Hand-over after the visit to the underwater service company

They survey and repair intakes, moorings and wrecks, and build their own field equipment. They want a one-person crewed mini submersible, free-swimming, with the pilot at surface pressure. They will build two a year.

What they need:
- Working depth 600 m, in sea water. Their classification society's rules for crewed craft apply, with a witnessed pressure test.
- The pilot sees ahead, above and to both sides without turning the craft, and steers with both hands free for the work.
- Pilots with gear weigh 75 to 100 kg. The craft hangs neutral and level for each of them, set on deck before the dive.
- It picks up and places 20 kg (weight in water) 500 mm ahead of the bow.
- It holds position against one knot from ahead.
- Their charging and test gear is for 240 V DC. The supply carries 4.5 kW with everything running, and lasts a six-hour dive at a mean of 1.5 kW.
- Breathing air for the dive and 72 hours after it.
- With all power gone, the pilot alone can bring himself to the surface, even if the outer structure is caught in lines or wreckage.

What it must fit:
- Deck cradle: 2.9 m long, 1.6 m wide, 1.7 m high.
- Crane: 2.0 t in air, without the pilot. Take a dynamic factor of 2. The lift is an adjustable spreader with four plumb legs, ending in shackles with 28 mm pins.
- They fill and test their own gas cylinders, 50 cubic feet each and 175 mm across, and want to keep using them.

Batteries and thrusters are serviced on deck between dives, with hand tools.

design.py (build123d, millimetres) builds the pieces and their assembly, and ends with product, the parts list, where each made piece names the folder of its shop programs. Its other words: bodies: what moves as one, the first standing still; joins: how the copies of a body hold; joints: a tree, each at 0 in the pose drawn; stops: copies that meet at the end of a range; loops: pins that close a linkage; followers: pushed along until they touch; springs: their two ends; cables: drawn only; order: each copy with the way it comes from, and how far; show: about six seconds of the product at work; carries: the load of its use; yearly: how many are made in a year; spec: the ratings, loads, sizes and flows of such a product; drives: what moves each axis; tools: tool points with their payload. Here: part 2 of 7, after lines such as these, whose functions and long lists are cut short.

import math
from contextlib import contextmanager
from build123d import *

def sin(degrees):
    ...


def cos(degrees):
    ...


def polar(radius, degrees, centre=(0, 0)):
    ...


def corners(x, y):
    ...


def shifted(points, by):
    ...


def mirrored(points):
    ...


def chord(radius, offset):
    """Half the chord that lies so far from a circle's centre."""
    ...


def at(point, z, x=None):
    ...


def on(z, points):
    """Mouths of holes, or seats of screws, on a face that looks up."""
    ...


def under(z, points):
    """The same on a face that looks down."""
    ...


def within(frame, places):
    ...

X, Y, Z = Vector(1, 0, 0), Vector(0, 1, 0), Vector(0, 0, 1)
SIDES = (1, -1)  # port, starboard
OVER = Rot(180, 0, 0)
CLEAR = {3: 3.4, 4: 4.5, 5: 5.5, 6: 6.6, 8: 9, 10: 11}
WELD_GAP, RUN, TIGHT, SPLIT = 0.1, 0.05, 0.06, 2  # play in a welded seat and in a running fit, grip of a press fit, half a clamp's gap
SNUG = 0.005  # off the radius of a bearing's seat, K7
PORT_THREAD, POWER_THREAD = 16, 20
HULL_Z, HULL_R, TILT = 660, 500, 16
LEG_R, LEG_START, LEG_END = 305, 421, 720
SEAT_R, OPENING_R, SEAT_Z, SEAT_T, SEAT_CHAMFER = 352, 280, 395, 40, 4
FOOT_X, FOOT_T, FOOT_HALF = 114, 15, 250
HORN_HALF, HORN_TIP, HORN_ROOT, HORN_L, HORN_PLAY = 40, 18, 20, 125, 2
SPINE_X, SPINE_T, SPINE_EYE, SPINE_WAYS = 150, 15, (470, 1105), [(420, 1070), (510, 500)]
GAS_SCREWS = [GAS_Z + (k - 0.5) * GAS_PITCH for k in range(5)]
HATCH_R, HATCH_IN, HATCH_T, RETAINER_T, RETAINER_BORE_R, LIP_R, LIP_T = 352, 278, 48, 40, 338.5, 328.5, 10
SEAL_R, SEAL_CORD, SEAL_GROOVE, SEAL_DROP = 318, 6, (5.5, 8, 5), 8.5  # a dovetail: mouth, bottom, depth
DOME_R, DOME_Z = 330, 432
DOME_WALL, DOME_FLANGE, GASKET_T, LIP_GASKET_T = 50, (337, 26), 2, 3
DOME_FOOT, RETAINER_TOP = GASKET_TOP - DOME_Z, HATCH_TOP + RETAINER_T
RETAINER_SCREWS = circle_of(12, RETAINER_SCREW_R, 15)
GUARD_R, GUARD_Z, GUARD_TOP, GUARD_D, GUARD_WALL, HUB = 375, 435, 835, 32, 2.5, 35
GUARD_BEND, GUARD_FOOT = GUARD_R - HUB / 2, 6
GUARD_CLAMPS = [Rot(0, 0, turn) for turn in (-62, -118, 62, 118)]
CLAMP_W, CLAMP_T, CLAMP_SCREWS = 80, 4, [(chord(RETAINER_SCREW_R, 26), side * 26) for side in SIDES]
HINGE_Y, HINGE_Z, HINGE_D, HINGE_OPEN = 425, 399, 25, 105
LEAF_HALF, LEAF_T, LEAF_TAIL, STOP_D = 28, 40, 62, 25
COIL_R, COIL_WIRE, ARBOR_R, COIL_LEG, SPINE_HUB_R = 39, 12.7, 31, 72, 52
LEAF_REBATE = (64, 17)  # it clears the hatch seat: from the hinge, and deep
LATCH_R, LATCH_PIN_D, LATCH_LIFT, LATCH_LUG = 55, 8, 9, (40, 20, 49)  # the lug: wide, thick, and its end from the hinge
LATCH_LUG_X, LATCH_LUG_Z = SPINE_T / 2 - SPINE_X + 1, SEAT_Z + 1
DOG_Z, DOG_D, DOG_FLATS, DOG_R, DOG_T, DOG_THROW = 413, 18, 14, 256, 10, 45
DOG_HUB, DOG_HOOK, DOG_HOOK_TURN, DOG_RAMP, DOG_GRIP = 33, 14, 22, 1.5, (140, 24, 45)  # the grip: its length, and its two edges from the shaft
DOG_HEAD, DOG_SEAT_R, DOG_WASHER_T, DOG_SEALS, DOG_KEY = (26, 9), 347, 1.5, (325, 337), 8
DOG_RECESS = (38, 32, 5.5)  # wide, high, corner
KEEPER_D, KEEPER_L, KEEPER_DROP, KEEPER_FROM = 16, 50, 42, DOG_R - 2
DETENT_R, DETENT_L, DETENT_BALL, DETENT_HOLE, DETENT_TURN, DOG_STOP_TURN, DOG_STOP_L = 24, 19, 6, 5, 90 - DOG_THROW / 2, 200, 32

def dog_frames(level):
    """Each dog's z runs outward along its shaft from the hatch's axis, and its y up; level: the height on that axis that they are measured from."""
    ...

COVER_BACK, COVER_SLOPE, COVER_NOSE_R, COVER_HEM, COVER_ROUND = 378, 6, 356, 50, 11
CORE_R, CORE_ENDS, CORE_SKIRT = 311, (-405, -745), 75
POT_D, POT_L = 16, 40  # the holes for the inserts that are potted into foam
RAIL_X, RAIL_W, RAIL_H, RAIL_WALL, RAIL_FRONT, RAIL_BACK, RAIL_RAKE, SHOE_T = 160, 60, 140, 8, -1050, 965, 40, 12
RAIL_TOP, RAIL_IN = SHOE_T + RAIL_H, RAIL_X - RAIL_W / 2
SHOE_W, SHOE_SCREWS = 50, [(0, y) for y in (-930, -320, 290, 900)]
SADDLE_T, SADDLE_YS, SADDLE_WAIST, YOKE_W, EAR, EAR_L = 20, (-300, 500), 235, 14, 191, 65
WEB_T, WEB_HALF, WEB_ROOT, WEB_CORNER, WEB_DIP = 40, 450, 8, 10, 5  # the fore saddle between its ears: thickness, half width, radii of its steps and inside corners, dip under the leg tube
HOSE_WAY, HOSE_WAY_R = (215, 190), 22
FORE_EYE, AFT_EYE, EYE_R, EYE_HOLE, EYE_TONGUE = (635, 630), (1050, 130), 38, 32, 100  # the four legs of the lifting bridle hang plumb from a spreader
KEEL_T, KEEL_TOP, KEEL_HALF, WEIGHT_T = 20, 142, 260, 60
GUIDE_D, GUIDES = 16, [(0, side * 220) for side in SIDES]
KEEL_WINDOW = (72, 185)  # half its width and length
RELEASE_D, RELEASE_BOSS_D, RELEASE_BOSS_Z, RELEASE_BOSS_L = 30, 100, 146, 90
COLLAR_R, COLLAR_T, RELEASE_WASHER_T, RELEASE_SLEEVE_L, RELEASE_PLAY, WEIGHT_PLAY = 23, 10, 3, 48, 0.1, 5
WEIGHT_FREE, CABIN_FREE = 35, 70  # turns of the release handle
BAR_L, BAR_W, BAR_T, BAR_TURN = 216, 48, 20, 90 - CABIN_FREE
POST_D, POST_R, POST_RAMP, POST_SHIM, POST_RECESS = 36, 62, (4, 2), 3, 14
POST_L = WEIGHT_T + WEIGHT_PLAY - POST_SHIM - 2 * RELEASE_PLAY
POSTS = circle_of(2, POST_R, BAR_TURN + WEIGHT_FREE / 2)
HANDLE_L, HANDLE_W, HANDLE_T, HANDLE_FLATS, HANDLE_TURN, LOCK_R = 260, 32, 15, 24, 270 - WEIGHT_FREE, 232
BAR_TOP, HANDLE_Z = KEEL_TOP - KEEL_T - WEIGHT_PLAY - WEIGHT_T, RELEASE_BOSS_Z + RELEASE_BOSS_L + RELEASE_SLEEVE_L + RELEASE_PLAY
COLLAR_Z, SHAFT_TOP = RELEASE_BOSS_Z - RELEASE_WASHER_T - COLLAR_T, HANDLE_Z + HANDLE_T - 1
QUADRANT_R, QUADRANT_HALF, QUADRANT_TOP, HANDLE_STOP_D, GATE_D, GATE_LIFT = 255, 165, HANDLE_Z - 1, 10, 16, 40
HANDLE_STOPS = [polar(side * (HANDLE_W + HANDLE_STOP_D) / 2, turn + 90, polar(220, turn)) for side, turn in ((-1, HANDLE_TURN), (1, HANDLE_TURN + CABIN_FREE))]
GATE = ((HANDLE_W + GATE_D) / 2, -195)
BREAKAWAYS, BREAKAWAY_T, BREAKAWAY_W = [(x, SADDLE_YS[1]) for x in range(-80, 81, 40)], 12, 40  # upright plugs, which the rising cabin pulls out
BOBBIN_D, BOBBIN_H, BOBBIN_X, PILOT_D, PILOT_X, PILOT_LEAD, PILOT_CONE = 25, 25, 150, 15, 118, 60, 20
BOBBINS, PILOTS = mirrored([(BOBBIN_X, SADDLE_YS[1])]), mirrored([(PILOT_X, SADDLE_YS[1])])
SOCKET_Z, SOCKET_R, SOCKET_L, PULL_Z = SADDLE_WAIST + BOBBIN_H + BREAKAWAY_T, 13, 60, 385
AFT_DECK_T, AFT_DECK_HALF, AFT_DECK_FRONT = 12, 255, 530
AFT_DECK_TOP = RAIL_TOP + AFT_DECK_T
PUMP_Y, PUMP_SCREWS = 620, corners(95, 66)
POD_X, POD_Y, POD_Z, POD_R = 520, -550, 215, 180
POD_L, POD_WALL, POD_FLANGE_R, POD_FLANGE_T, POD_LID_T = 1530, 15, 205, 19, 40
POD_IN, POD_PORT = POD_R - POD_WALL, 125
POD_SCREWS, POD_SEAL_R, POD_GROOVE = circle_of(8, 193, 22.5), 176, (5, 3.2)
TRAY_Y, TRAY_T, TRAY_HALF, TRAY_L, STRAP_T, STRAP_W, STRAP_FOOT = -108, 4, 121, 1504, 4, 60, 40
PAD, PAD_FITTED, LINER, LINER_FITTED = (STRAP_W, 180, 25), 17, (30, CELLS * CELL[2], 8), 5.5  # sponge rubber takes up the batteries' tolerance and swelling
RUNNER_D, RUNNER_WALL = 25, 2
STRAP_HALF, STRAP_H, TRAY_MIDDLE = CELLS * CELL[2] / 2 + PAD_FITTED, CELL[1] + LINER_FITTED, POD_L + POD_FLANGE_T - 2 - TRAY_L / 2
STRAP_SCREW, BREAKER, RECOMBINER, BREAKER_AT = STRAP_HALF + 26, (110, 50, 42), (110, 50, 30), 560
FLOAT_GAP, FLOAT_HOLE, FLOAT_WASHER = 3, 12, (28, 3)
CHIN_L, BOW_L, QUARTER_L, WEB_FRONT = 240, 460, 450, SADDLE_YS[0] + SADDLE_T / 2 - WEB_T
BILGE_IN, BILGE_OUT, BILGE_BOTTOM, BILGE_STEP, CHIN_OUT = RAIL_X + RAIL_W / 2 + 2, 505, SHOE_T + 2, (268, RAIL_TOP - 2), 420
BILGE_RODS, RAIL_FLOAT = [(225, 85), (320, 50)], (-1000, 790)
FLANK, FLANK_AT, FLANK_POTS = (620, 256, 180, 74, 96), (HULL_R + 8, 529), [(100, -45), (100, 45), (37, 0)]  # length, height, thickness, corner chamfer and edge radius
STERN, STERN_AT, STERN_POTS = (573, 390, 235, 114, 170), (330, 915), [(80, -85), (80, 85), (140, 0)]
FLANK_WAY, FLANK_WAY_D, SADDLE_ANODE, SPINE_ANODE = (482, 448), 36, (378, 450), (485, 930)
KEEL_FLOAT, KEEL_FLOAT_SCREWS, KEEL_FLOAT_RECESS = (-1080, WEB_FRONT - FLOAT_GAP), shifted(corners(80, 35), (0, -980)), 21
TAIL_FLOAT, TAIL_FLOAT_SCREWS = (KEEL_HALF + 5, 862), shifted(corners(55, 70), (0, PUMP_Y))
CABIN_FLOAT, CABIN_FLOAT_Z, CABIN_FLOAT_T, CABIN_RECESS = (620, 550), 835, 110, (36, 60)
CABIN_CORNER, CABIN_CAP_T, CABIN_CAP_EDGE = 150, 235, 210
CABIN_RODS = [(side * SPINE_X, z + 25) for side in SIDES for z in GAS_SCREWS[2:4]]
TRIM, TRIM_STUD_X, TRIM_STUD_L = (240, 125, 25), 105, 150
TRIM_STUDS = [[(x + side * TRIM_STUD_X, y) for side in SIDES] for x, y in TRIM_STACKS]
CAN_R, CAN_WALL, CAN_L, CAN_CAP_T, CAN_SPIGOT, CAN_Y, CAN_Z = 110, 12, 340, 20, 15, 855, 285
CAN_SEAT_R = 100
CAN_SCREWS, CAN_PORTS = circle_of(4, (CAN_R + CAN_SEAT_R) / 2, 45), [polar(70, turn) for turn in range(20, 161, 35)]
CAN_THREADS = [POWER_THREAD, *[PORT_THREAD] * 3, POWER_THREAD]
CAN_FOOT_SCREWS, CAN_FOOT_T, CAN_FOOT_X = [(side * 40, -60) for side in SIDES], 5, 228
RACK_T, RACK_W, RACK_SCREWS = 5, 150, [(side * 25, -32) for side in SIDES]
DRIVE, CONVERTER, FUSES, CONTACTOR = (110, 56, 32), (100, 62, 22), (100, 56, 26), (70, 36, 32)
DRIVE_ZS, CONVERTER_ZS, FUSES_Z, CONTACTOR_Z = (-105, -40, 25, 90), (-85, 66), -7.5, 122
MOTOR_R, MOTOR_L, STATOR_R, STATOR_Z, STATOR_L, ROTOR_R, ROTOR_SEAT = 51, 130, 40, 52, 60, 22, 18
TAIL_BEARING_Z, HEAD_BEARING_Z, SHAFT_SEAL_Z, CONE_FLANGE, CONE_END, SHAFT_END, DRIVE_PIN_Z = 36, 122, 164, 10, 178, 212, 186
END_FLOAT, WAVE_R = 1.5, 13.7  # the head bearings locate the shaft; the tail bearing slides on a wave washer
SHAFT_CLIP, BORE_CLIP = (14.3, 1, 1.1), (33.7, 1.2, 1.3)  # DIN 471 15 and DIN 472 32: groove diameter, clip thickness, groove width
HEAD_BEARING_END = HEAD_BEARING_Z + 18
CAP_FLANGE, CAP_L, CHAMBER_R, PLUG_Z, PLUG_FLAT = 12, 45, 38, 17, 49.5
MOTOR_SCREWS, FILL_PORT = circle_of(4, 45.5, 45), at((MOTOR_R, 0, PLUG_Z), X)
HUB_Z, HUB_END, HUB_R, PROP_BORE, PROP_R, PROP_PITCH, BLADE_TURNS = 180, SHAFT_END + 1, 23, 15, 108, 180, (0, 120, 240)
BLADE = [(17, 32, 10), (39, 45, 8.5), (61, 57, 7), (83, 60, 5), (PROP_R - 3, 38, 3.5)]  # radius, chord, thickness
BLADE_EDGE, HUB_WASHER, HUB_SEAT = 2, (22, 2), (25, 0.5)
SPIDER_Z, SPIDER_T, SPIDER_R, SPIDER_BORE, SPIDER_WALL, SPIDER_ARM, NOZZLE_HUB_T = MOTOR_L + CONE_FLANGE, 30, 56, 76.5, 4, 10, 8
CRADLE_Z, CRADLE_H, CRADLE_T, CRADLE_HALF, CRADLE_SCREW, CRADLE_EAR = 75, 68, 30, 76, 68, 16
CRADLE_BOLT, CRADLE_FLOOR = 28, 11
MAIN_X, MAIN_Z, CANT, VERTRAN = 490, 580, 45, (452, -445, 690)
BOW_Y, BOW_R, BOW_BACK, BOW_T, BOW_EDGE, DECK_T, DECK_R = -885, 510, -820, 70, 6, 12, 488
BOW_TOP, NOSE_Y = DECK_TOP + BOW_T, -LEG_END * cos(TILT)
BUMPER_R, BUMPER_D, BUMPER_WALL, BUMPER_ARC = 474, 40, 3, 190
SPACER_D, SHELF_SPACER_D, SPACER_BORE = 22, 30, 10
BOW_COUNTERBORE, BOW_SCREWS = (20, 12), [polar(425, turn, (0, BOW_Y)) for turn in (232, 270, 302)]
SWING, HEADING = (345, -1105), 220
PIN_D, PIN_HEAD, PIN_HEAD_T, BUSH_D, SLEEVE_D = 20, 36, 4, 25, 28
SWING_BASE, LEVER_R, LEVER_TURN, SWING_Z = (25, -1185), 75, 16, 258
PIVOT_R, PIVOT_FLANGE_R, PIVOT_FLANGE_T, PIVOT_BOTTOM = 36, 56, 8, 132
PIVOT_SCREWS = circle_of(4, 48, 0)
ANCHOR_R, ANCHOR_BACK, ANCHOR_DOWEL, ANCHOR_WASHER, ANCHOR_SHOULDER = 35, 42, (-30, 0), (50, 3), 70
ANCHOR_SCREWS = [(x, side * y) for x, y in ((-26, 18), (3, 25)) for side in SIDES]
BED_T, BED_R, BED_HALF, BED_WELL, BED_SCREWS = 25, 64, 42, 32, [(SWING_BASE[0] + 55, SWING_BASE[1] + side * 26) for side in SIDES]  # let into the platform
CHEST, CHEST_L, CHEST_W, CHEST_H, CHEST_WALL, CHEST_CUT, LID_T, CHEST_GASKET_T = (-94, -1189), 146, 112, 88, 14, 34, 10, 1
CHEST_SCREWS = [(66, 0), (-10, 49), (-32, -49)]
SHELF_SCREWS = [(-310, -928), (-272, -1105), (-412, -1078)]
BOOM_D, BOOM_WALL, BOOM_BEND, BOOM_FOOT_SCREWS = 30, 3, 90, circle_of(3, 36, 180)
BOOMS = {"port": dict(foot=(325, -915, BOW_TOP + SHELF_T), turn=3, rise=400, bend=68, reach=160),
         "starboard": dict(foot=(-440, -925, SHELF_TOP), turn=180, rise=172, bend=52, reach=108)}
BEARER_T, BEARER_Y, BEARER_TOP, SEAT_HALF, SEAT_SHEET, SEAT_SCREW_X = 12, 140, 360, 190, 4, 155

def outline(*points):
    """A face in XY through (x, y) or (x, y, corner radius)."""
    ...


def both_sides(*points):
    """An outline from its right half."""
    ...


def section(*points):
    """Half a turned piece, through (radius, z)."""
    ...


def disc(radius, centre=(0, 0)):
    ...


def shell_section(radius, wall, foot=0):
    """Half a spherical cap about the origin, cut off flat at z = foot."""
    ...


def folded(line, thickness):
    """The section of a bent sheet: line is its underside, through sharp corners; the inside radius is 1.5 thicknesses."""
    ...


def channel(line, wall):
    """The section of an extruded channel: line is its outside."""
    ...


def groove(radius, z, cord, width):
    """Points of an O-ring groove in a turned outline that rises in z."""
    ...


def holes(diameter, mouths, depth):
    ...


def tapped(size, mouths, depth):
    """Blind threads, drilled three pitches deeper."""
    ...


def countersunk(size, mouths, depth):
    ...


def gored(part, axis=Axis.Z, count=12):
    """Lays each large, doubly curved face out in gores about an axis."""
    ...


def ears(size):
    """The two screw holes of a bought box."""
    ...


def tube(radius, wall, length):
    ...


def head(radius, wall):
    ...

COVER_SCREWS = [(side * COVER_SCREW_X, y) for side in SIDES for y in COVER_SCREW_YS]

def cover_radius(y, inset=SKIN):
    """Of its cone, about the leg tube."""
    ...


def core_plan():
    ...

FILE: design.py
def make_cover_core():
    """Syntactic foam, which carries the cover and holds up the nose of the released cabin."""
    with BuildPart() as p:
        revolve(outline(*[(CORE_R, y) for y in CORE_ENDS], *[(cover_radius(y), y) for y in CORE_ENDS[::-1]]).rotate(Axis.Y, 90), Axis.Y)
        extrude(Pos(0, 0, COVER_HEM) * core_plan(), HULL_R, mode=Mode.INTERSECT)
        holes(POT_D, under(COVER_HEM, COVER_SCREWS), POT_L)
    return p.part


# ---- Hatch
DETENTS = [polar(DETENT_R, DETENT_TURN + turn) for turn in (0, DOG_THROW)]  # shut, open


def dog_recess(dog):
    """In the rim of the hatch ring, seen from above: its floor is the seat of a dog's washer."""
    width, _, corner = DOG_RECESS
    way = Plane(dog).z_dir
    return at(way * DOG_SEAT_R, Z, Z.cross(-way)) * both_sides((width / 2, 0, corner), (width / 2, 20))


def make_hatch_ring():
    """The dovetail keeps the seal in while the hatch is open; its cutter goes in at the round recess. Each dog has a bore, a stop pin and two detent holes."""
    mouth, bottom, depth = SEAL_GROOVE
    with BuildPart() as p:
        revolve(section((HATCH_IN, 0), (SEAL_R - mouth / 2, 0), (SEAL_R - bottom / 2, depth), (SEAL_R + bottom / 2, depth), (SEAL_R + mouth / 2, 0),
                        (HATCH_R, 0), (HATCH_R, HATCH_T), (HATCH_IN, HATCH_T)), Axis.Z)
        holes(SEAL_DROP, under(0, [(SEAL_R, 0)]), depth)
        tapped(6, on(HATCH_T, RETAINER_SCREWS), 17)
        for dog in dog_frames(SEAT_Z):
            holes(DOG_D, [dog * Pos(0, 0, HATCH_R)], HATCH_R - DOG_R)
            extrude(dog_recess(dog), DOG_RECESS[1], dir=Z, mode=Mode.SUBTRACT)
            add(Solid.make_cone(DOG_D / 2, DOG_D / 2 + 1, 1).moved(dog * Pos(0, 0, DOG_SEAT_R - 1)), mode=Mode.SUBTRACT)
            holes(6, within(dog, under(DOG_R, [polar(DETENT_R, DOG_STOP_TURN)])), DOG_STOP_L)
            holes(DETENT_HOLE, within(dog, under(DOG_R, DETENTS)), HATCH_IN - DOG_R + 3)
    return p.part


def make_dome_retainer():
    """It stands on the hatch ring, and its lip clamps the dome's flange between two gaskets."""
    with BuildPart() as p:
        revolve(section((RETAINER_BORE_R, 0), (HATCH_R, 0), (HATCH_R, RETAINER_T), (LIP_R, RETAINER_T), (LIP_R, RETAINER_T - LIP_T), (RETAINER_BORE_R, RETAINER_T - LIP_T)), Axis.Z)
        holes(CLEAR[6], on(RETAINER_T, RETAINER_SCREWS), RETAINER_T)
        tapped(6, [clamp * mouth for clamp in GUARD_CLAMPS for mouth in on(RETAINER_T, CLAMP_SCREWS)], 14)
    return p.part


def make_dome():
    """At 600 m its wall carries 21.5 MPa, a fifth of what crushes it."""
    flange_r, flange_t = DOME_FLANGE
    with BuildPart() as p:
        revolve(shell_section(DOME_R, DOME_WALL, DOME_FOOT), Axis.Z)
        with BuildSketch(Plane.XY.offset(DOME_FOOT)):
            Circle(flange_r)
            Circle(DOME_R - DOME_WALL / 2, mode=Mode.SUBTRACT)
        extrude(amount=flange_t)
    return gored(p.part)


def make_dome_gasket():
    """It beds and seals the foot of the dome."""
    return tube(RETAINER_BORE_R, RETAINER_BORE_R - HATCH_IN, GASKET_T)


def make_retainer_gasket():
    return tube(RETAINER_BORE_R, RETAINER_BORE_R - LIP_R, LIP_GASKET_T)


def hoop(radius, diameter, wall, angle=360):
    with BuildPart() as p:
        revolve(Plane.XZ * (disc(diameter / 2, (radius, 0)) - disc(diameter / 2 - wall, (radius, 0))), Axis.Z, angle)
    return p.part


def make_guard_ring():
    return hoop(GUARD_R, GUARD_D, GUARD_WALL)


def bent_tube(diameter, wall, rise, radius, angle, reach):
    """Up from the origin, then a bend toward +x."""
    with BuildPart() as p:
        with BuildSketch():
            Circle(diameter / 2)
            Circle(diameter / 2 - wall, mode=Mode.SUBTRACT)
        extrude(amount=rise)
        revolve(p.faces().sort_by(Axis.Z)[-1], Axis((radius, 0, rise), Y), angle)
        if reach:
            extrude(p.faces().filter_by(GeomType.PLANE).sort_by(Axis.X)[-1], reach)
    return p.part


GUARD_RISE = GUARD_TOP - GUARD_BEND - GUARD_Z - GUARD_FOOT
GUARD_COPE, COPE_AT = GUARD_D + 1, at((0, GUARD_D / 2, -GUARD_FOOT - 0.3), Y)


def make_guard_leg():
    with BuildPart() as p:
        add(bent_tube(GUARD_D, GUARD_WALL, GUARD_RISE, GUARD_BEND, 90, 0))
        holes(GUARD_COPE, [COPE_AT], GUARD_D + 1)
    return p.part


def make_guard_hub():
    with BuildPart() as p:
        Box(HUB, HUB, HUB)
        tapped(10, [Pos(0, 0, HUB / 2)], 18)
    return p.part


CLAMP_DROP = GUARD_Z + GUARD_D / 2 - RETAINER_TOP
CLAMP_LINE = [(LIP_R + 1, 0), (HATCH_R + 5, 0), (HATCH_R + 12, CLAMP_DROP), (GUARD_R + 15, CLAMP_DROP)]


def make_guard_clamp():
    with BuildPart() as p:
        extrude(folded(CLAMP_LINE, CLAMP_T), CLAMP_W / 2, both=True)
        holes(CLEAR[6], on(CLAMP_T, CLAMP_SCREWS), CLAMP_T)
    return p.part


def make_hinge_leaf():
    """Leaf and spines are reamed in line with the hatch clamped on its seat."""
    with BuildPart() as p:
        with BuildSketch():
            add(both_sides((LEAF_HALF, LEAF_TAIL, 4), (LEAF_HALF, -100)))
            add(disc(HATCH_R + WELD_GAP, (0, -HINGE_Y)), mode=Mode.SUBTRACT)
        extrude(amount=LEAF_T / 2, both=True)
        with Locations((0, -LEAF_REBATE[0], -LEAF_T / 2)):
            Box(3 * LEAF_HALF, LEAF_REBATE[0], 2 * LEAF_REBATE[1], align=(Align.CENTER, Align.MAX, Align.CENTER), mode=Mode.SUBTRACT)
        holes(HINGE_D, [at((LEAF_HALF, 0, 0), X)], 2 * LEAF_HALF)
        holes(math.ceil(COIL_WIRE), [at((LEAF_HALF, -COIL_R, 0), X)], 2 * LEAF_HALF)
    return p.part


def pin(diameter, length):
    """Headed at z = 0; a cap and an M8 screw hold its other end."""
    r = (diameter - RUN) / 2
    with BuildPart() as p:
        revolve(section((0, -length), (r - 1, -length), (r, 1 - length), (r, 0), (PIN_HEAD / 2, 0), (PIN_HEAD / 2, PIN_HEAD_T - 1), (PIN_HEAD / 2 - 1, PIN_HEAD_T), (0, PIN_HEAD_T)), Axis.Z)
        tapped(8, [Pos(0, 0, -length) * OVER], 16)
    return p.part


def make_hinge_pin():
    return pin(HINGE_D, 2 * SPINE_X + SPINE_T)


def make_spring_arbor():
    """Carries a hatch spring and centres the leaf between the spines."""
    return tube(ARBOR_R, ARBOR_R - HINGE_D / 2 - 0.25, SPINE_X - SPINE_T / 2 - LEAF_HALF - 0.5)


def make_pin_cap():
    return tube(PIN_HEAD / 2, (PIN_HEAD - CLEAR[8]) / 2, PIN_HEAD_T)


def make_latch_lug():
    """As the hatch reaches its stop, the bolt in the starboard spine snaps in under this lug."""
    width, thickness, end = LATCH_LUG
    with BuildPart() as p:
        with BuildSketch():
            add(outline((LATCH_LUG_X, HATCH_IN), (LATCH_LUG_X, HINGE_Y - end, 2), (LATCH_LUG_X + width, HINGE_Y - end, 15), (LATCH_LUG_X + width, HATCH_IN)))
            Circle(HATCH_R + WELD_GAP, mode=Mode.SUBTRACT)
        extrude(amount=thickness)
    return p.part


def make_dog_shaft():
    """The sea presses its head on a washer; a hexagon key, passed under the guard ring, turns it from outside."""
    r, start, (head_d, head_t), neck = (DOG_D - RUN) / 2, DOG_R + 0.2, DOG_HEAD, DOG_SEAT_R + DOG_WASHER_T
    with BuildPart() as p:
        revolve(section((0, start), (r - 0.5, start), (r, start + 0.5), *[point for z in DOG_SEALS for point in groove(r, z, 2, 2.5)], (r, neck), (head_d / 2, neck), (head_d / 2, neck + head_t - 1), (head_d / 2 - 1, neck + head_t), (0, neck + head_t)), Axis.Z)
        with Locations(*[(0, side * (DOG_FLATS / 2 + 5), DOG_R) for side in SIDES]):
            Box(DOG_D, 10, 2 * DOG_T, mode=Mode.SUBTRACT)
        tapped(8, [Pos(0, 0, start) * OVER], 16)
        holes(DOG_KEY, [Pos(0, 0, neck + head_t)], head_t + 3)
        extrude(hexagon(DOG_KEY + 0.1, neck + head_t), -DOG_KEY, mode=Mode.SUBTRACT)
    return p.part


def make_dog_washer():
    return tube(DOG_HEAD[0] / 2, (DOG_HEAD[0] - DOG_D) / 2 - 0.1, DOG_WASHER_T)


def make_dog_spacer():
    return tube(DOG_HEAD[0] / 2, (DOG_HEAD[0] - DOG_D) / 2 - 0.1, HATCH_IN - DOG_R - DOG_T - 0.5)


def make_dog():
    """A hook, drawn shut. With 110 N on the grip its ramp draws the hatch down against the 2.3 kN of the soft seal, and it then holds on its arc.
    A ball detent of 3 N m keeps it shut while the sea carries the hatch, and keeps it open while the hatch comes down."""
    length, near, far = DOG_GRIP
    bearing_r, tip = KEEPER_DROP + KEEPER_D / 2, 270 - DOG_HOOK_TURN
    with BuildPart() as p:
        with BuildSketch():
            add(disc(bearing_r + DOG_HOOK) & outline((0, 0), *[polar(2 * bearing_r, turn) for turn in (tip, 285)]))
            add(Rot(0, 0, -DOG_THROW) * outline((near, -bearing_r), (near, -length, 10), (far, -length, 10), (far, -90, 60), (bearing_r + DOG_HOOK - 2, -16, 20), (DOG_HUB - 12, DOG_HUB - 8), (0, 0)))
            SlotArc(Edge.make_circle(bearing_r - 9, start_angle=tip - 10, end_angle=271), 18, mode=Mode.SUBTRACT)
            add(outline(polar(bearing_r, 262), polar(bearing_r + DOG_RAMP + 0.5, tip - 1), polar(KEEPER_DROP, tip - 1)), mode=Mode.SUBTRACT)
            Circle(DOG_HUB)
            SlotArc(Edge.make_circle(DETENT_R, start_angle=DOG_STOP_TURN - DOG_THROW + 1.4, end_angle=DOG_STOP_TURN - 1.4), 7.2, mode=Mode.SUBTRACT)
            add(disc(DOG_D / 2 + 0.1) & both_sides((DOG_D, DOG_FLATS / 2 + 0.1), (DOG_D, -DOG_FLATS / 2 - 0.1)), mode=Mode.SUBTRACT)
        extrude(amount=DOG_T)
        holes(10, on(DOG_T, DETENTS[:1]), DOG_T)
    return p.part


# ---- Release. The handle comes out between the pilot's knees. With its plunger lifted, it swings to the gate pin and drops the weight;
# the bar still bears on the keel posts. With the gate pin drawn, it swings on to the end stop and frees the cabin
RELEASE_SEALS = (RELEASE_BOSS_Z + 14, RELEASE_BOSS_Z + 34)


def make_release_boss():
    r, outer = RELEASE_D / 2, RELEASE_BOSS_D / 2
    with BuildPart() as p:
        revolve(section((r, 2), (r + 1, 0), (outer - 1, 0), (outer, 1), (outer, RELEASE_BOSS_L - 1), (outer - 1, RELEASE_BOSS_L), (r, RELEASE_BOSS_L)), Axis.Z)
    return p.part


def make_release_shaft():
    """The collar takes the sea's 4.3 kN and keeps the seals in the boss after release; the cabin's lift hangs on the M16 screw. Hard chrome keeps it from galling."""
    r, top = (RELEASE_D - RUN) / 2, SHAFT_TOP
    with BuildPart() as p:
        collar = [(r, COLLAR_Z), (COLLAR_R, COLLAR_Z), (COLLAR_R, COLLAR_Z + COLLAR_T), (r, COLLAR_Z + COLLAR_T)]
        revolve(section((0, BAR_TOP - BAR_T + 4), (11, BAR_TOP - BAR_T + 4), (11, BAR_TOP), (r, BAR_TOP), *collar, *[point for z in RELEASE_SEALS for point in groove(r, z, 3, 4)], (r, top - 1), (r - 1, top), (0, top)), Axis.Z)
        with Locations(*[(0, side * (HANDLE_FLATS / 2 + 5), top) for side in SIDES]):
            Box(RELEASE_D, 10, 2 * (top - HANDLE_Z), mode=Mode.SUBTRACT)
        tapped(16, [Pos(0, 0, top)], 27)
    return p.part


def make_release_washer():
    return tube(COLLAR_R, COLLAR_R - RELEASE_D / 2 - 0.25, RELEASE_WASHER_T)


def make_release_sleeve():
    return tube(COLLAR_R, COLLAR_R - RELEASE_D / 2 - 0.25, RELEASE_SLEEVE_L)


def make_release_cap():
    return tube(COLLAR_R - 1, COLLAR_R - 9.5, COLLAR_T)


def make_release_bar():
    with BuildPart() as p:
        with BuildSketch():
            SlotOverall(BAR_L, BAR_W)
            Circle(11 + WELD_GAP, mode=Mode.SUBTRACT)
        extrude(amount=BAR_T)
    return p.part


def make_release_handle():
    half = HANDLE_W / 2
    with BuildPart() as p:
        with BuildSketch():
            add(outline((HANDLE_L, -half, half - 1), (HANDLE_L, half, half - 1), (70, half, 100), (-28, 32, 24), (-28, -32, 24), (70, -half, 100)))
            add(disc(RELEASE_D / 2 + 0.15) & both_sides((RELEASE_D, HANDLE_FLATS / 2 + 0.1), (RELEASE_D, -HANDLE_FLATS / 2 - 0.1)), mode=Mode.SUBTRACT)
        extrude(amount=HANDLE_T)
        holes(PORT_THREAD, on(HANDLE_T, [(LOCK_R, 0)]), HANDLE_T)
    return p.part


def make_quadrant():
    """The plunger locks the handle at rest, and again when the weight is gone."""
    with BuildPart() as p:
        with BuildSketch():
            Circle(QUADRANT_R)
            add(both_sides((QUADRANT_HALF, -BEARER_Y - BEARER_T / 2), (QUADRANT_HALF, -QUADRANT_R - 1)), mode=Mode.INTERSECT)
        extrude(amount=BEARER_T)
        holes(8.5, on(BEARER_T, [polar(LOCK_R, HANDLE_TURN + turn) for turn in (0, WEIGHT_FREE)]), BEARER_T)
        holes(HANDLE_STOP_D, on(BEARER_T, [*HANDLE_STOPS, GATE]), BEARER_T)
    return p.part


def make_keel_post():
    """It reaches down through the weight, so that the bar holds the cabin on the keel with the weight or without. The bar rides on over its bevel."""
    r, (run, rise) = POST_D / 2, POST_RAMP
    with BuildPart() as p:
        revolve(section((CLEAR[8] / 2, POST_RECESS), (7.5, POST_RECESS), (7.5, 0), (r - run, 0), (r, rise), (r, POST_L), (CLEAR[8] / 2, POST_L)), Axis.Z)
    return p.part


def make_post_shim():
    """With the cabin seated it is peeled, or a second one added, until the bar clears the post by 0.2; this takes up the welding of hull and chassis."""
    return tube(POST_D / 2, (POST_D - CLEAR[8]) / 2, POST_SHIM)


def horn_ways(play, radius=0):
    """The two notches for the horns of the hull feet."""
    x, y, corner = FOOT_X - FOOT_T / 2 - play, HORN_HALF + play, [radius] * bool(radius)
    return [outline((side * x, -y, *corner), (side * x, y, *corner), (side * RAIL_X, y), (side * RAIL_X, -y)) for side in SIDES]


def make_drop_weight():
    """It lies on the two ends of the bar until they turn into its notches."""
    with BuildPart() as p:
        with BuildSketch():
            RectangleRounded(2 * RAIL_IN - 16, 2 * KEEL_HALF - 10, 15)
            Circle(POST_R + POST_D / 2 + 3, mode=Mode.SUBTRACT)
            for turn in (BAR_TURN, BAR_TURN + 180):
                SlotArc(Edge.make_circle((BAR_L - BAR_W) / 2, start_angle=turn + WEIGHT_FREE - 2, end_angle=turn + CABIN_FREE), BAR_W + 6 + 2 * HORN_PLAY, mode=Mode.SUBTRACT)
            add(horn_ways(2 * HORN_PLAY, 3), mode=Mode.SUBTRACT)
        extrude(amount=WEIGHT_T)
        holes(GUIDE_D + 0.5, on(WEIGHT_T, GUIDES), WEIGHT_T)
    return p.part


def breakaway_bar(half, pilot_hole):
    with BuildPart() as p:
        Box(2 * half, BREAKAWAY_W, BREAKAWAY_T, align=(Align.CENTER, Align.CENTER, Align.MIN))
        holes(PORT_THREAD, on(BREAKAWAY_T, shifted(BREAKAWAYS, (0, -SADDLE_YS[1]))), BREAKAWAY_T)
        holes(pilot_hole, on(BREAKAWAY_T, mirrored([(PILOT_X, 0)])), BREAKAWAY_T)
    return p.part


def make_socket_bar():
    """It floats 5 each way on two rubber bobbins, and its pilot pins find the plug bar before the plugs meet."""
    with BuildPart() as p:
        add(breakaway_bar(BOBBIN_X + BREAKAWAY_W / 2, CLEAR[8]))
        holes(CLEAR[8], on(BREAKAWAY_T, mirrored([(BOBBIN_X, 0)])), BREAKAWAY_T)
    return p.part


def make_pilot_pin():
    r, length = PILOT_D / 2 - 0.1, PULL_Z - SOCKET_Z + PILOT_LEAD
    with BuildPart() as p:
        revolve(section((0, 0), (r, 0), (r, length - PILOT_CONE), (2.5, length), (0, length)), Axis.Z)
        tapped(8, [OVER], 16)
    return p.part


def make_plug_bar():
    return breakaway_bar(SPINE_X - SPINE_T / 2 - WELD_GAP, PILOT_D)


# ---- Chassis
def make_rail():
    with BuildPart() as p:
        with BuildSketch(Plane.XZ.offset(-RAIL_BACK)):
            RectangleRounded(RAIL_W, RAIL_H, RAIL_WALL + 2)
            RectangleRounded(RAIL_W - 2 * RAIL_WALL, RAIL_H - 2 * RAIL_WALL, 2, mode=Mode.SUBTRACT)
        extrude(amount=RAIL_BACK - RAIL_FRONT + RAIL_H)
        split(bisect_by=Plane((0, RAIL_FRONT, 0), z_dir=(0, cos(RAIL_RAKE), sin(RAIL_RAKE))))
        holes(6, under(-RAIL_H / 2, SHOE_SCREWS), RAIL_WALL + 1)
    return p.part


SHOE_ENDS = (RAIL_FRONT + 65, RAIL_BACK)


def make_skid():
    with BuildPart() as p:
        extrude(both_sides(*[(SHOE_W / 2, y) for y in SHOE_ENDS]), SHOE_T)
        countersunk(6, under(0, SHOE_SCREWS), SHOE_T)
    return p.part


def saddle(top_edge, float_screws, clear_r=0, pylon=False):
    split_x, notch = POD_X - SPLIT, RAIL_X + RAIL_W / 2 + WELD_GAP
    thickness, corner = (SADDLE_T, ()) if pylon else (WEB_T, (WEB_CORNER,))
    with BuildPart() as p:
        with BuildSketch(Plane.XY.offset(-SADDLE_T / 2)):
            add(both_sides((notch, RAIL_TOP), (notch, SHOE_T), (split_x, SHOE_T), (split_x, POD_Z + EAR + 19, *corner), *top_edge))
            add([disc(POD_R, (side * POD_X, POD_Z)) for side in SIDES], mode=Mode.SUBTRACT)
            add([disc(HOSE_WAY_R, (side * HOSE_WAY[0], HOSE_WAY[1])) for side in SIDES], mode=Mode.SUBTRACT)
            if not pylon:
                add(both_sides((notch, SHOE_T), (notch, RAIL_TOP)))
                with Locations(*mirrored([(RAIL_X, SHOE_T)])):
                    RectangleRounded(RAIL_W + 2 * WELD_GAP, 2 * RAIL_H, WEB_CORNER, mode=Mode.SUBTRACT)
                add([disc(clear_r, (0, HULL_Z)), disc(LEG_R, (0, HULL_Z - clear_r - WEB_DIP + LEG_R)), *[disc(EYE_HOLE / 2, eye) for eye in mirrored([FORE_EYE])]], mode=Mode.SUBTRACT)
        extrude(amount=thickness)
        holes(CLEAR[8], on(thickness - SADDLE_T / 2, mirrored(BILGE_RODS)), thickness)
        tapped(10, [at((side * split_x, POD_Z + rise * EAR, 0), side * X) for side in SIDES for rise in SIDES], 26)
        if pylon:
            tapped(8, [at((side * (MAIN_X - CRADLE_H), MAIN_Z + rise * CRADLE_BOLT, 0), side * X) for side in SIDES for rise in SIDES], 18)
            holes(8, on(SADDLE_T / 2, mirrored([SADDLE_ANODE])), SADDLE_T)
            holes(CLEAR[8], on(SADDLE_T / 2, mirrored(float_screws)), SADDLE_T)
            tapped(8, [at((x, SADDLE_WAIST, 0), Y) for x, _ in BOBBINS], 18)
        else:
            for side in SIDES:
                ear = section((side * WEB_HALF, SADDLE_T / 2, WEB_ROOT), (side * WEB_HALF, WEB_T), (side * 2 * POD_X, WEB_T), (side * 2 * POD_X, SADDLE_T / 2))
                extrude(ear, FORE_EYE[1] + 2 * EYE_R, dir=Y, mode=Mode.SUBTRACT)
            holes(FLANK_WAY_D, on(SADDLE_T / 2, mirrored([FLANK_WAY])), SADDLE_T)
            countersunk(8, on(SADDLE_T / 2, mirrored(float_screws)), SADDLE_T)
    return p.part


def make_fore_saddle():
    """On the crane its two eyes carry three quarters of the craft, so it is thickest between hull and pods. Its ears are milled thin for shackles and yokes."""
    top, outer, inner, crown = POD_Z + EAR + 19, FORE_EYE[0] + EYE_R + 2, FORE_EYE[0] - EYE_R - 2, FORE_EYE[1] + EYE_R
    return saddle([(outer, top, 10), (outer, crown, EYE_R), (inner, crown, EYE_R), (inner, 575, 40), (385, 520), (300, top)], shifted(FLANK_POTS, FLANK_AT), clear_r=417)

def make_aft_saddle():
    face, top = MAIN_X - CRADLE_H, MAIN_Z + CRADLE_HALF + 20
    head = [(face, top, 30), (530, 745, 30), (530, 830, 60), (465, 1050, 25), (405, 1050, 25), (335, 830, 100)]
    return saddle([(face, POD_Z + EAR + 34, 15), *head, (335, 440, 200), (235, SADDLE_WAIST, 40)], shifted(STERN_POTS, STERN_AT), pylon=True)


def make_lifting_lug():
    """Its tongue is welded into the aft end of a rail."""
    (y, z), low, high, front = AFT_EYE, SHOE_T + RAIL_WALL + WELD_GAP, RAIL_TOP - RAIL_WALL - WELD_GAP, RAIL_BACK - EYE_TONGUE
    with BuildPart() as p:
        with BuildSketch():
            add(outline((front, low, 5), (RAIL_BACK + 20, low, 30), (y + EYE_R, z - EYE_R, EYE_R), (y + EYE_R, z + EYE_R, EYE_R), (y - EYE_R, z + EYE_R, 20), (RAIL_BACK + 15, high, 20), (front, high, 5)))
            add(disc(EYE_HOLE / 2, AFT_EYE), mode=Mode.SUBTRACT)
        extrude(amount=SADDLE_T / 2, both=True)
    return p.part


def make_trim_plate():
    with BuildPart() as p:
        with BuildSketch():
            RectangleRounded(*TRIM[:2], 12)
        extrude(amount=TRIM[2])
        holes(CLEAR[10], on(TRIM[2], mirrored([(TRIM_STUD_X, 0)])), TRIM[2])
    return p.part


def make_pod_yoke():
    with BuildPart() as p:
        with BuildSketch():
            Circle(POD_R + YOKE_W)
            add(outline((0, -EAR - 12), (EAR_L, -EAR - 12, 2), (EAR_L, EAR + 12, 2), (0, EAR + 12)))
            Circle(POD_R, mode=Mode.SUBTRACT)
            split(bisect_by=Plane.YZ.offset(SPLIT))
        extrude(amount=SADDLE_T / 2, both=True)
        holes(CLEAR[10], [at((EAR_L, side * EAR, 0), X) for side in SIDES], EAR_L)
    return p.part


def make_keel():
    """Its window leaves the rising bar 45 at each side and 75 at each end. The two tongues are flush with the posts, so the bar meets no ledge."""
    with BuildPart() as p:
        with BuildSketch():
            Rectangle(2 * RAIL_IN, 2 * KEEL_HALF)
            RectangleRounded(2 * KEEL_WINDOW[0], 2 * KEEL_WINDOW[1], 30, mode=Mode.SUBTRACT)
            with Locations(*[(x + side * POST_D / 2, y) for side, (x, y) in zip(SIDES, POSTS)]):
                SlotCenterToCenter(POST_D, POST_D)
            add(horn_ways(HORN_PLAY), mode=Mode.SUBTRACT)
        extrude(amount=KEEL_T)
        holes(GUIDE_D, on(KEEL_T, GUIDES), KEEL_T)
        holes(8, on(KEEL_T, POSTS), KEEL_T)
    return p.part


def make_aft_deck():
    with BuildPart() as p:
        with BuildSketch():
            add(both_sides((AFT_DECK_HALF, AFT_DECK_FRONT, 20), (AFT_DECK_HALF, RAIL_BACK - 15, 20)))
            add(both_sides((105, CAN_Y - 130, 20), (105, CAN_Y + 55, 20)), mode=Mode.SUBTRACT)
        extrude(amount=AFT_DECK_T)
        holes(8, on(AFT_DECK_T, shifted(PUMP_SCREWS, (0, PUMP_Y)) + shifted(corners(CAN_FOOT_X, 40), (0, CAN_Y)) + TAIL_FLOAT_SCREWS + TRIM_STUDS[1]), AFT_DECK_T)
    return p.part


BOOM_POSTS = shifted(BOOM_FOOT_SCREWS, BOOMS["port"]["foot"])
BED_POSTS = BED_SCREWS + shifted(PIVOT_SCREWS, SWING)


def bow_outline(radius, nose_r):
    with BuildSketch() as plan:
        add(disc(radius, (0, BOW_Y)))
        add(both_sides((radius + 1, BOW_BACK), (radius + 1, BOW_Y - radius - 1)), mode=Mode.INTERSECT)
        add(disc(nose_r, (0, NOSE_Y)), mode=Mode.SUBTRACT)
        fillet(plan.vertices().group_by(Axis.Y)[-1], 15)
    return plan.sketch


def make_bow_deck():
    with BuildPart() as p:
        extrude(bow_outline(DECK_R, 225), DECK_T)
        holes(2 * PIVOT_R + 0.5, on(DECK_T, [SWING]), DECK_T)
        holes(8, on(DECK_T, BOW_SCREWS + SHELF_SCREWS + BOOM_POSTS + BED_POSTS + KEEL_FLOAT_SCREWS + TRIM_STUDS[0]), DECK_T)
        countersunk(6, under(0, shifted(CHEST_SCREWS, CHEST)), DECK_T)
        holes(16, on(DECK_T, shifted(ANCHOR_SCREWS, SWING_BASE)), DECK_T)  # the anchor's screws go in through these
    return p.part


def make_bumper():
    return hoop(BUMPER_R, BUMPER_D, BUMPER_WALL, BUMPER_ARC)


def make_platform():
    """It is a float and carries nothing: the valve chest, and the spacers under arm, shelf and boom, stand on the deck."""
    with BuildPart() as p:
        extrude(bow_outline(BOW_R, 225), BOW_T)
        fillet(p.edges().group_by(Axis.Z)[-1], BOW_EDGE)
        with BuildSketch():
            add([bed_outline(1), Pos(*CHEST) * chest_outline(-1.5, 11.5)])
            with Locations((SWING_BASE[0] - ANCHOR_BACK, SWING_BASE[1])):
                Rectangle(BED_HALF, 2 * BED_HALF + 2)
        extrude(amount=BOW_T, mode=Mode.SUBTRACT)
        holes(CLEAR[8], on(BOW_T, BOW_SCREWS), BOW_T)
        holes(SHELF_SPACER_D + 1, on(BOW_T, SHELF_SCREWS), BOW_T)
        holes(SPACER_D + 1, on(BOW_T, BOOM_POSTS), BOW_T)
        holes(BOW_COUNTERBORE[0], on(BOW_T, BOW_SCREWS), BOW_COUNTERBORE[1])
    return p.part


# ---- Floats; a low float's x runs outboard and its y up
ROD_SLOTS = [((BILGE_IN - FLOAT_HOLE, BILGE_RODS[0][1]), BILGE_RODS[0]), ((BILGE_RODS[1][0], BILGE_BOTTOM - FLOAT_HOLE), BILGE_RODS[1])]


def low_float(points, length, clears=()):
    """clears: the radius and centre of each round body that it keeps away from. Two tie rods lie in its slots."""
    with BuildPart() as p:
        with BuildSketch():
            add(outline(*points))
            for radius, centre in clears:
                add(disc(radius + FLOAT_GAP, centre), mode=Mode.SUBTRACT)
            for mouth, end in ROD_SLOTS:
                with Locations(mouth):
                    Rectangle(*[2 * abs(b - a) + FLOAT_HOLE for a, b in zip(mouth, end)], mode=Mode.SUBTRACT)
        extrude(amount=length / 2, both=True)
    return p.part


ROUND_POD = (POD_R, (POD_X, POD_Z))
BILGE_LINE = [(*BILGE_STEP, 20), (BILGE_IN, BILGE_STEP[1], 5), (BILGE_IN, BILGE_BOTTOM), (BILGE_OUT, BILGE_BOTTOM), (BILGE_OUT, POD_Z)]
BILGE_L = SADDLE_YS[1] - SADDLE_YS[0] - SADDLE_T


def under_hull(length):
    return low_float([*BILGE_LINE, (BILGE_OUT, 262), (BILGE_STEP[0], 262)], length, [ROUND_POD, (HULL_R + 5, (0, HULL_Z))])


def make_bilge_float():
    return under_hull(BILGE_L)


def make_quarter_float():
    return under_hull(QUARTER_L)


def make_bow_float():
    return low_float([*BILGE_LINE, (460, POD_Z), (460, 495, 40), (368, 495, 15), (312, 405, 30), (300, 350, 200), (BILGE_STEP[0], 285, 30)], BOW_L, [ROUND_POD])


def make_chin_float():
    return low_float([(BILGE_IN, BILGE_STEP[1]), (BILGE_IN, BILGE_BOTTOM), (CHIN_OUT - 65, BILGE_BOTTOM, 30), (CHIN_OUT, BILGE_STEP[1] - 45, 30), (CHIN_OUT, BILGE_STEP[1])], CHIN_L)


def sponson(size, pots):
    """It runs aft along x from a flat front, and its z points outboard; turned over, it serves the other side."""
    length, height, thickness, corner, edge = size
    with BuildPart() as p:
        with BuildSketch() as plan:
            Rectangle(length, height, align=(Align.MIN, Align.CENTER))
            chamfer(plan.vertices().group_by(Axis.X)[-1], corner)
        extrude(amount=thickness)
        fillet(p.faces().sort_by(Axis.Z)[-1].edges().sort_by(Axis.X)[1:], edge)
        holes(POT_D, pot_mouths(pots), POT_L)
    return p.part


def pot_mouths(pots):
    return [at((0, up, out), -X) for out, up in pots]


def make_flank_float():
    """It stands off the fore saddle on spacers, which leave room for the shackle in the eye."""
    return sponson(FLANK, FLANK_POTS)


def make_stern_float():
    return sponson(STERN, STERN_POTS)


def make_rail_float():
    return pad((RAIL_W - 2 * RAIL_WALL - 4, RAIL_FLOAT[1] - RAIL_FLOAT[0], RAIL_H - 2 * RAIL_WALL - 4))


CABIN_FLOAT_HOLES = shifted(CABIN_RODS, (0, -CABIN_FLOAT_Z))


def cabin_float_plan():
    with BuildSketch() as plan:
        Rectangle(*CABIN_FLOAT)
        chamfer(plan.vertices(), CABIN_CORNER)
    return plan.sketch


def make_cabin_float():
    """The six wider holes clear the screws of the gas clamps."""
    with BuildPart() as p:
        extrude(cabin_float_plan(), CABIN_FLOAT_T)
        holes(FLOAT_HOLE + 2, on(CABIN_FLOAT_T, CABIN_FLOAT_HOLES), CABIN_FLOAT_T)
        holes(20, on(CABIN_FLOAT_T, mirrored([(SPINE_X, z - CABIN_FLOAT_Z) for z in GAS_SCREWS[2:]])), CABIN_FLOAT_T)
    return p.part


def make_cabin_float_cap():
    with BuildPart() as p:
        extrude(cabin_float_plan(), CABIN_CAP_T)
        fillet(p.faces().sort_by(Axis.Z)[-1].edges(), CABIN_CAP_EDGE)
        holes(FLOAT_HOLE + 2, on(CABIN_CAP_T, CABIN_FLOAT_HOLES), CABIN_CAP_T)
        holes(CABIN_RECESS[0], on(CABIN_CAP_T, CABIN_FLOAT_HOLES), CABIN_RECESS[1])
    return p.part


def keel_block(ends, bolts):
    """It hangs under a deck, between the rails."""
    with BuildPart() as p:
        extrude(both_sides(*[(RAIL_IN - 2, y, 20) for y in ends]), RAIL_TOP - BILGE_BOTTOM)
        holes(FLOAT_HOLE, under(0, bolts), RAIL_TOP - BILGE_BOTTOM)
        holes(FLOAT_WASHER[0] + 4, under(0, bolts), KEEL_FLOAT_RECESS)
    return p.part


def make_keel_float():
    return keel_block(KEEL_FLOAT, KEEL_FLOAT_SCREWS)


def make_tail_float():
    return keel_block(TAIL_FLOAT, TAIL_FLOAT_SCREWS)


# ---- Pods
def make_pod_tube():
    return tube(POD_R, POD_WALL, POD_L)


def make_pod_nose():
    return head(POD_R, POD_WALL)


def make_pod_stop():
    """A pair straddles the aft saddle and keeps the pod from sliding along its clamps."""
    with BuildPart() as p:
        with BuildSketch():
            add(both_sides((30, POD_IN), (30, POD_R + YOKE_W, 4)))
            Circle(POD_R, mode=Mode.SUBTRACT)
        extrude(amount=BEARER_T / 2, both=True)
    return p.part


def make_pod_flange():
    with BuildPart() as p:
        add(tube(POD_FLANGE_R, POD_FLANGE_R - POD_IN, POD_FLANGE_T))
        holes(8, on(POD_FLANGE_T, POD_SCREWS), POD_FLANGE_T)
    return p.part


def make_pod_lid():
    with BuildPart() as p:
        extrude(disc(POD_FLANGE_R), POD_LID_T)
        with BuildSketch(Plane.XY.offset(POD_LID_T)):
            Circle(POD_SEAL_R + POD_GROOVE[0])
            Circle(POD_SEAL_R, mode=Mode.SUBTRACT)
        extrude(amount=-POD_GROOVE[1], mode=Mode.SUBTRACT)
        holes(CLEAR[8], on(POD_LID_T, POD_SCREWS), POD_LID_T)
        holes(POWER_THREAD, on(POD_LID_T, [(0, POD_PORT)]), POD_LID_T)
        holes(PORT_THREAD, on(POD_LID_T, [(0, -POD_PORT), (POD_PORT, 0)]), POD_LID_T)
    return p.part


TRAY_SCREW_X, TRAY_BEARERS = 60, (120, POD_L + POD_FLANGE_T / 2)
TRAY_LINE = [(-TRAY_HALF - 3, 45), (-TRAY_HALF - 3, 0), (TRAY_HALF + 3, 0), (TRAY_HALF + 3, 45)]
STRAP_LINE = [(-STRAP_HALF - STRAP_FOOT, 0), (-STRAP_HALF, 0), (-STRAP_HALF, STRAP_H), (STRAP_HALF, STRAP_H), (STRAP_HALF, 0), (STRAP_HALF + STRAP_FOOT, 0)]
TRAY_WALL, RUNNER_R = TRAY_LINE[-1][0] + 0.5, POD_IN - WELD_GAP - RUNNER_D / 2
RUNNER_Y, RUNNER_X = TRAY_Y - RUNNER_D / 2, TRAY_WALL + RUNNER_D / 2
RUNNERS = mirrored([(chord(RUNNER_R, RUNNER_Y), RUNNER_Y), (RUNNER_X, -chord(RUNNER_R, RUNNER_X))])


def make_tray_bearer():
    """Its two hooks hold the tray down; the notch passes the strap's screws."""
    wall, lip = TRAY_WALL, TRAY_Y + TRAY_LINE[-1][1] + 2
    with BuildPart() as p:
        with BuildSketch():
            Circle(POD_IN - WELD_GAP)
            add(both_sides((10, TRAY_Y - 5), (15, TRAY_Y), (wall, TRAY_Y), (wall, lip), (wall - 7, lip), (wall - 7, lip + 14), (POD_R, lip + 14), (POD_R, POD_R)), mode=Mode.SUBTRACT)
        extrude(amount=BEARER_T / 2, both=True)
        tapped(6, [at((side * TRAY_SCREW_X, TRAY_Y, 0), Y) for side in SIDES], 14)
    return p.part


def make_tray_runner():
    """Four of them, waxed, carry and guide the loaded tray from one bearer to the other."""
    return tube(RUNNER_D / 2, RUNNER_WALL, TRAY_BEARERS[1] - TRAY_BEARERS[0] - BEARER_T)


def pad(size):
    with BuildPart() as p:
        Box(*size, align=(Align.CENTER, Align.CENTER, Align.MIN))
    return p.part


def make_battery_pad():
    return pad(PAD)


def make_battery_liner():
    return pad(LINER)


def make_battery_tray():
    with BuildPart() as p:
        extrude(channel(TRAY_LINE, TRAY_T), TRAY_L / 2, both=True)
        holes(CLEAR[6], on(TRAY_T, [(0, side * STRAP_SCREW) for side in SIDES]), TRAY_T)
        holes(CLEAR[6], on(TRAY_T, [(side * TRAY_SCREW_X, TRAY_MIDDLE - TRAY_BEARERS[1]) for side in SIDES]), TRAY_T)
        holes(14, [at((side * TRAY_LINE[-1][0], 25 - TRAY_L / 2, 28), side * X) for side in SIDES], TRAY_T)  # it is hauled out by these
    return p.part


def make_battery_strap():
    with BuildPart() as p:
        extrude(folded(STRAP_LINE, STRAP_T), STRAP_W / 2, both=True)
        holes(CLEAR[6], on(STRAP_T, [(side * STRAP_SCREW, 0) for side in SIDES]), STRAP_T)
        holes(5, on(STRAP_H + STRAP_T, shifted(ears(BREAKER), (BREAKER_AT, 0)) + shifted(ears(RECOMBINER), (-BREAKER_AT, 0))), STRAP_T)
    return p.part


# ---- Drive can
def make_can_tube():
    with BuildPart() as p:
        seat = [(CAN_SEAT_R + 0.7, 0), (CAN_SEAT_R, 2), (CAN_SEAT_R, CAN_SPIGOT + 2), (CAN_R - CAN_WALL, CAN_SPIGOT + 2)]
        revolve(section((CAN_R, 0), *seat, *[(r, CAN_L - z) for r, z in seat[::-1]], (CAN_R, CAN_L)), Axis.Z)
        tapped(5, on(CAN_L, CAN_SCREWS) + under(0, CAN_SCREWS), 12)
    return p.part


def make_can_cap():
    spigot = CAN_SEAT_R - RUN
    with BuildPart() as p:
        revolve(section((0, -CAN_SPIGOT), (spigot - 1, -CAN_SPIGOT), (spigot, 1 - CAN_SPIGOT), *groove(spigot, -CAN_SPIGOT / 2, 3.5, 4.15), (spigot, 0), (CAN_R, 0), (CAN_R, CAN_CAP_T - 0.5), (CAN_R - 0.5, CAN_CAP_T), (0, CAN_CAP_T)), Axis.Z)
        holes(CLEAR[5], on(CAN_CAP_T, CAN_SCREWS), CAN_CAP_T)
        for thread, mouth in zip(CAN_THREADS, on(CAN_CAP_T, CAN_PORTS)):
            holes(thread, [mouth], CAN_CAP_T + CAN_SPIGOT)
        tapped(8, on(CAN_CAP_T, CAN_FOOT_SCREWS), 14)
        tapped(6, under(-CAN_SPIGOT, RACK_SCREWS), 14)
    return p.part


CAN_END = CAN_L / 2 + CAN_CAP_T
CAN_FOOT_LINE = [(CAN_END, CAN_Z - AFT_DECK_TOP - 42), (CAN_END, 0), (CAN_FOOT_X + 18, 0)]
RACK_LINE = [(CAN_SPIGOT + 12 - CAN_L / 2, 0), (CAN_L / 2 - CAN_SPIGOT - RACK_T, 0), (CAN_L / 2 - CAN_SPIGOT - RACK_T, -46)]


def make_can_foot():
    with BuildPart() as p:
        extrude(folded(CAN_FOOT_LINE, CAN_FOOT_T), 55, both=True)
        holes(CLEAR[8], on(CAN_FOOT_T, [(CAN_FOOT_X, side * 40) for side in SIDES]), CAN_FOOT_T)
        holes(CLEAR[8], [at((CAN_END + CAN_FOOT_T, x, CAN_Z - AFT_DECK_TOP + y), X) for x, y in CAN_FOOT_SCREWS], CAN_FOOT_T)
    return p.part


def make_drive_rack():
    """Black, like the units on it: their 75 W at full power reach the sea through the cap and the tube, at a rise of about 40 K."""
    with BuildPart() as p:
        extrude(folded(RACK_LINE, RACK_T), RACK_W / 2, both=True)
        holes(5, on(RACK_T, [(z, x) for size, zs in ((DRIVE, DRIVE_ZS), (CONVERTER, CONVERTER_ZS), (FUSES, [FUSES_Z]), (CONTACTOR, [CONTACTOR_Z])) for z in zs for x, _ in ears(size)]), RACK_T)
        holes(CLEAR[6], [at((CAN_L / 2 - CAN_SPIGOT, x, y), X) for x, y in RACK_SCREWS], RACK_T)
    return p.part


# ---- Thrusters
def make_motor_housing():
    web, seat, floor = TAIL_BEARING_Z + 8, 14.01, TAIL_BEARING_Z - END_FLOAT
    with BuildPart() as p:
        revolve(section((CHAMBER_R, 0), (MOTOR_R - 0.5, 0), (MOTOR_R, 0.5), (MOTOR_R, MOTOR_L - 0.5), (MOTOR_R - 0.5, MOTOR_L), (STATOR_R + 0.8, MOTOR_L), (STATOR_R, MOTOR_L - 2), (STATOR_R, STATOR_Z),
                        (STATOR_R - 4, STATOR_Z), (STATOR_R - 4, web), (14.5, web), (seat, web - 0.5), (seat, floor), (10.5, floor), (10.5, floor - 3.5), (CHAMBER_R, floor - 3.5)), Axis.Z)
        with Locations((0, PLUG_FLAT + 5, 0)):
            Box(2 * MOTOR_R, 10, 4 * PLUG_Z, mode=Mode.SUBTRACT)
        holes(PORT_THREAD, [at((0, PLUG_FLAT, PLUG_Z), Y)], PLUG_FLAT - CHAMBER_R + 2)
        holes(8, [FILL_PORT], MOTOR_R - CHAMBER_R + 1)
        holes(9, on(web, [(0, side * 26) for side in SIDES]), 13)  # for the leads and the oil
        tapped(5, on(MOTOR_L, MOTOR_SCREWS) + under(0, MOTOR_SCREWS), 15)
    return p.part


def make_motor_cone():
    spigot, start, flange, seat, root = STATOR_R - RUN, HEAD_BEARING_Z - 6, MOTOR_L + CONE_FLANGE, 16 - SNUG, BORE_CLIP[0] / 2
    with BuildPart() as p:
        revolve(section((16.5, start), (spigot - 1, start), (spigot, start + 1), *groove(spigot, MOTOR_L - 7, 2.5, 3.15), (spigot, MOTOR_L), (MOTOR_R, MOTOR_L), (MOTOR_R, flange), (38, flange), (38, flange + NOZZLE_HUB_T), (23, CONE_END),
                        (13.5, CONE_END), (13, CONE_END - 1), (13, SHAFT_SEAL_Z), (12, SHAFT_SEAL_Z), (12, HEAD_BEARING_END + 2), (13, HEAD_BEARING_END + 2), (13, HEAD_BEARING_END),
                        (seat, HEAD_BEARING_END), (seat, HEAD_BEARING_Z), (root, HEAD_BEARING_Z), (root, HEAD_BEARING_Z - BORE_CLIP[2]), (seat, HEAD_BEARING_Z - BORE_CLIP[2]), (seat, start + 0.5)), Axis.Z)
        holes(CLEAR[5], on(flange, MOTOR_SCREWS), CONE_FLANGE)
    return p.part


def make_motor_cap():
    with BuildPart() as p:
        revolve(section((41, 0), (MOTOR_R, 0), (MOTOR_R, 0.5 - CAP_FLANGE), (MOTOR_R - 0.5, -CAP_FLANGE), (39, -CAP_FLANGE), (39, -CAP_L, 24), (3, -CAP_L), (3, -32), (27, -32), (27, -1.2), (41, -1.2)), Axis.Z)
        holes(CLEAR[5], on(0, MOTOR_SCREWS), CAP_FLANGE)
    return p.part


def make_motor_shaft():
    rotor_end, root, groove_end = STATOR_Z + STATOR_L, SHAFT_CLIP[0] / 2, HEAD_BEARING_END + SHAFT_CLIP[2]
    with BuildPart() as p:
        revolve(section((0, TAIL_BEARING_Z), (5.5, TAIL_BEARING_Z), (6, TAIL_BEARING_Z + 0.5), (6, TAIL_BEARING_Z + 8), (8, TAIL_BEARING_Z + 8), (8, STATOR_Z - 2), (ROTOR_SEAT / 2, STATOR_Z), (ROTOR_SEAT / 2, rotor_end),
                        (10, rotor_end), (10, rotor_end + 6), (9.5, rotor_end + 6), (9.5, HEAD_BEARING_Z), (7.5, HEAD_BEARING_Z),
                        (7.5, HEAD_BEARING_END), (root, HEAD_BEARING_END), (root, groove_end), (7.5, groove_end), (7.5, SHAFT_END - 2), (6.8, SHAFT_END), (0, SHAFT_END)), Axis.Z)
        holes(4, [at((7.5, 0, DRIVE_PIN_Z), X)], 15)
        tapped(6, [Pos(0, 0, SHAFT_END)], 14)
    return p.part


def blade_edge(radius, width, side):
    """The middle of the leading (1) or trailing (-1) edge at a radius."""
    return Vector(radius, 0, (HUB_Z + HUB_END) / 2) + Vector(0, 2 * math.pi * radius, PROP_PITCH).normalized() * side * width / 2


def blade_section(radius, width, thick):
    """Face and back are the same arc, so it thrusts both ways alike."""
    lead, trail = (blade_edge(radius, width, side) for side in SIDES)
    middle, camber, blunt = (lead + trail) / 2, X.cross(lead - trail).normalized() * thick / 2, Z * BLADE_EDGE / 2
    with BuildLine() as rim:
        for side in SIDES:
            ThreePointArc(lead + blunt * side, middle + camber * side, trail + blunt * side)
        for edge in (lead, trail):
            Line(edge - blunt, edge + blunt)
    return rim.wire()


def propeller_casting():
    with BuildPart() as p:
        revolve(section((0, HUB_Z), (HUB_R, HUB_Z), (HUB_R, HUB_END - 1.5), (HUB_R - 1.5, HUB_END), (0, HUB_END)), Axis.Z)
        blade = Solid.make_loft([blade_section(*sizes) for sizes in BLADE])
        add([blade.rotate(Axis.Z, turn) for turn in BLADE_TURNS])
        with Locations((0, 0, HUB_Z)):
            Box(31, 4.4, 2 * (DRIVE_PIN_Z - HUB_Z + 2.4), mode=Mode.SUBTRACT)
    return p.part


def make_propeller():
    with BuildPart() as p:
        add(propeller_casting())
        holes(PROP_BORE, on(HUB_END, [(0, 0)]), HUB_END - HUB_Z)
        holes(HUB_SEAT[0], on(HUB_END, [(0, 0)]), HUB_SEAT[1])
    return p.part
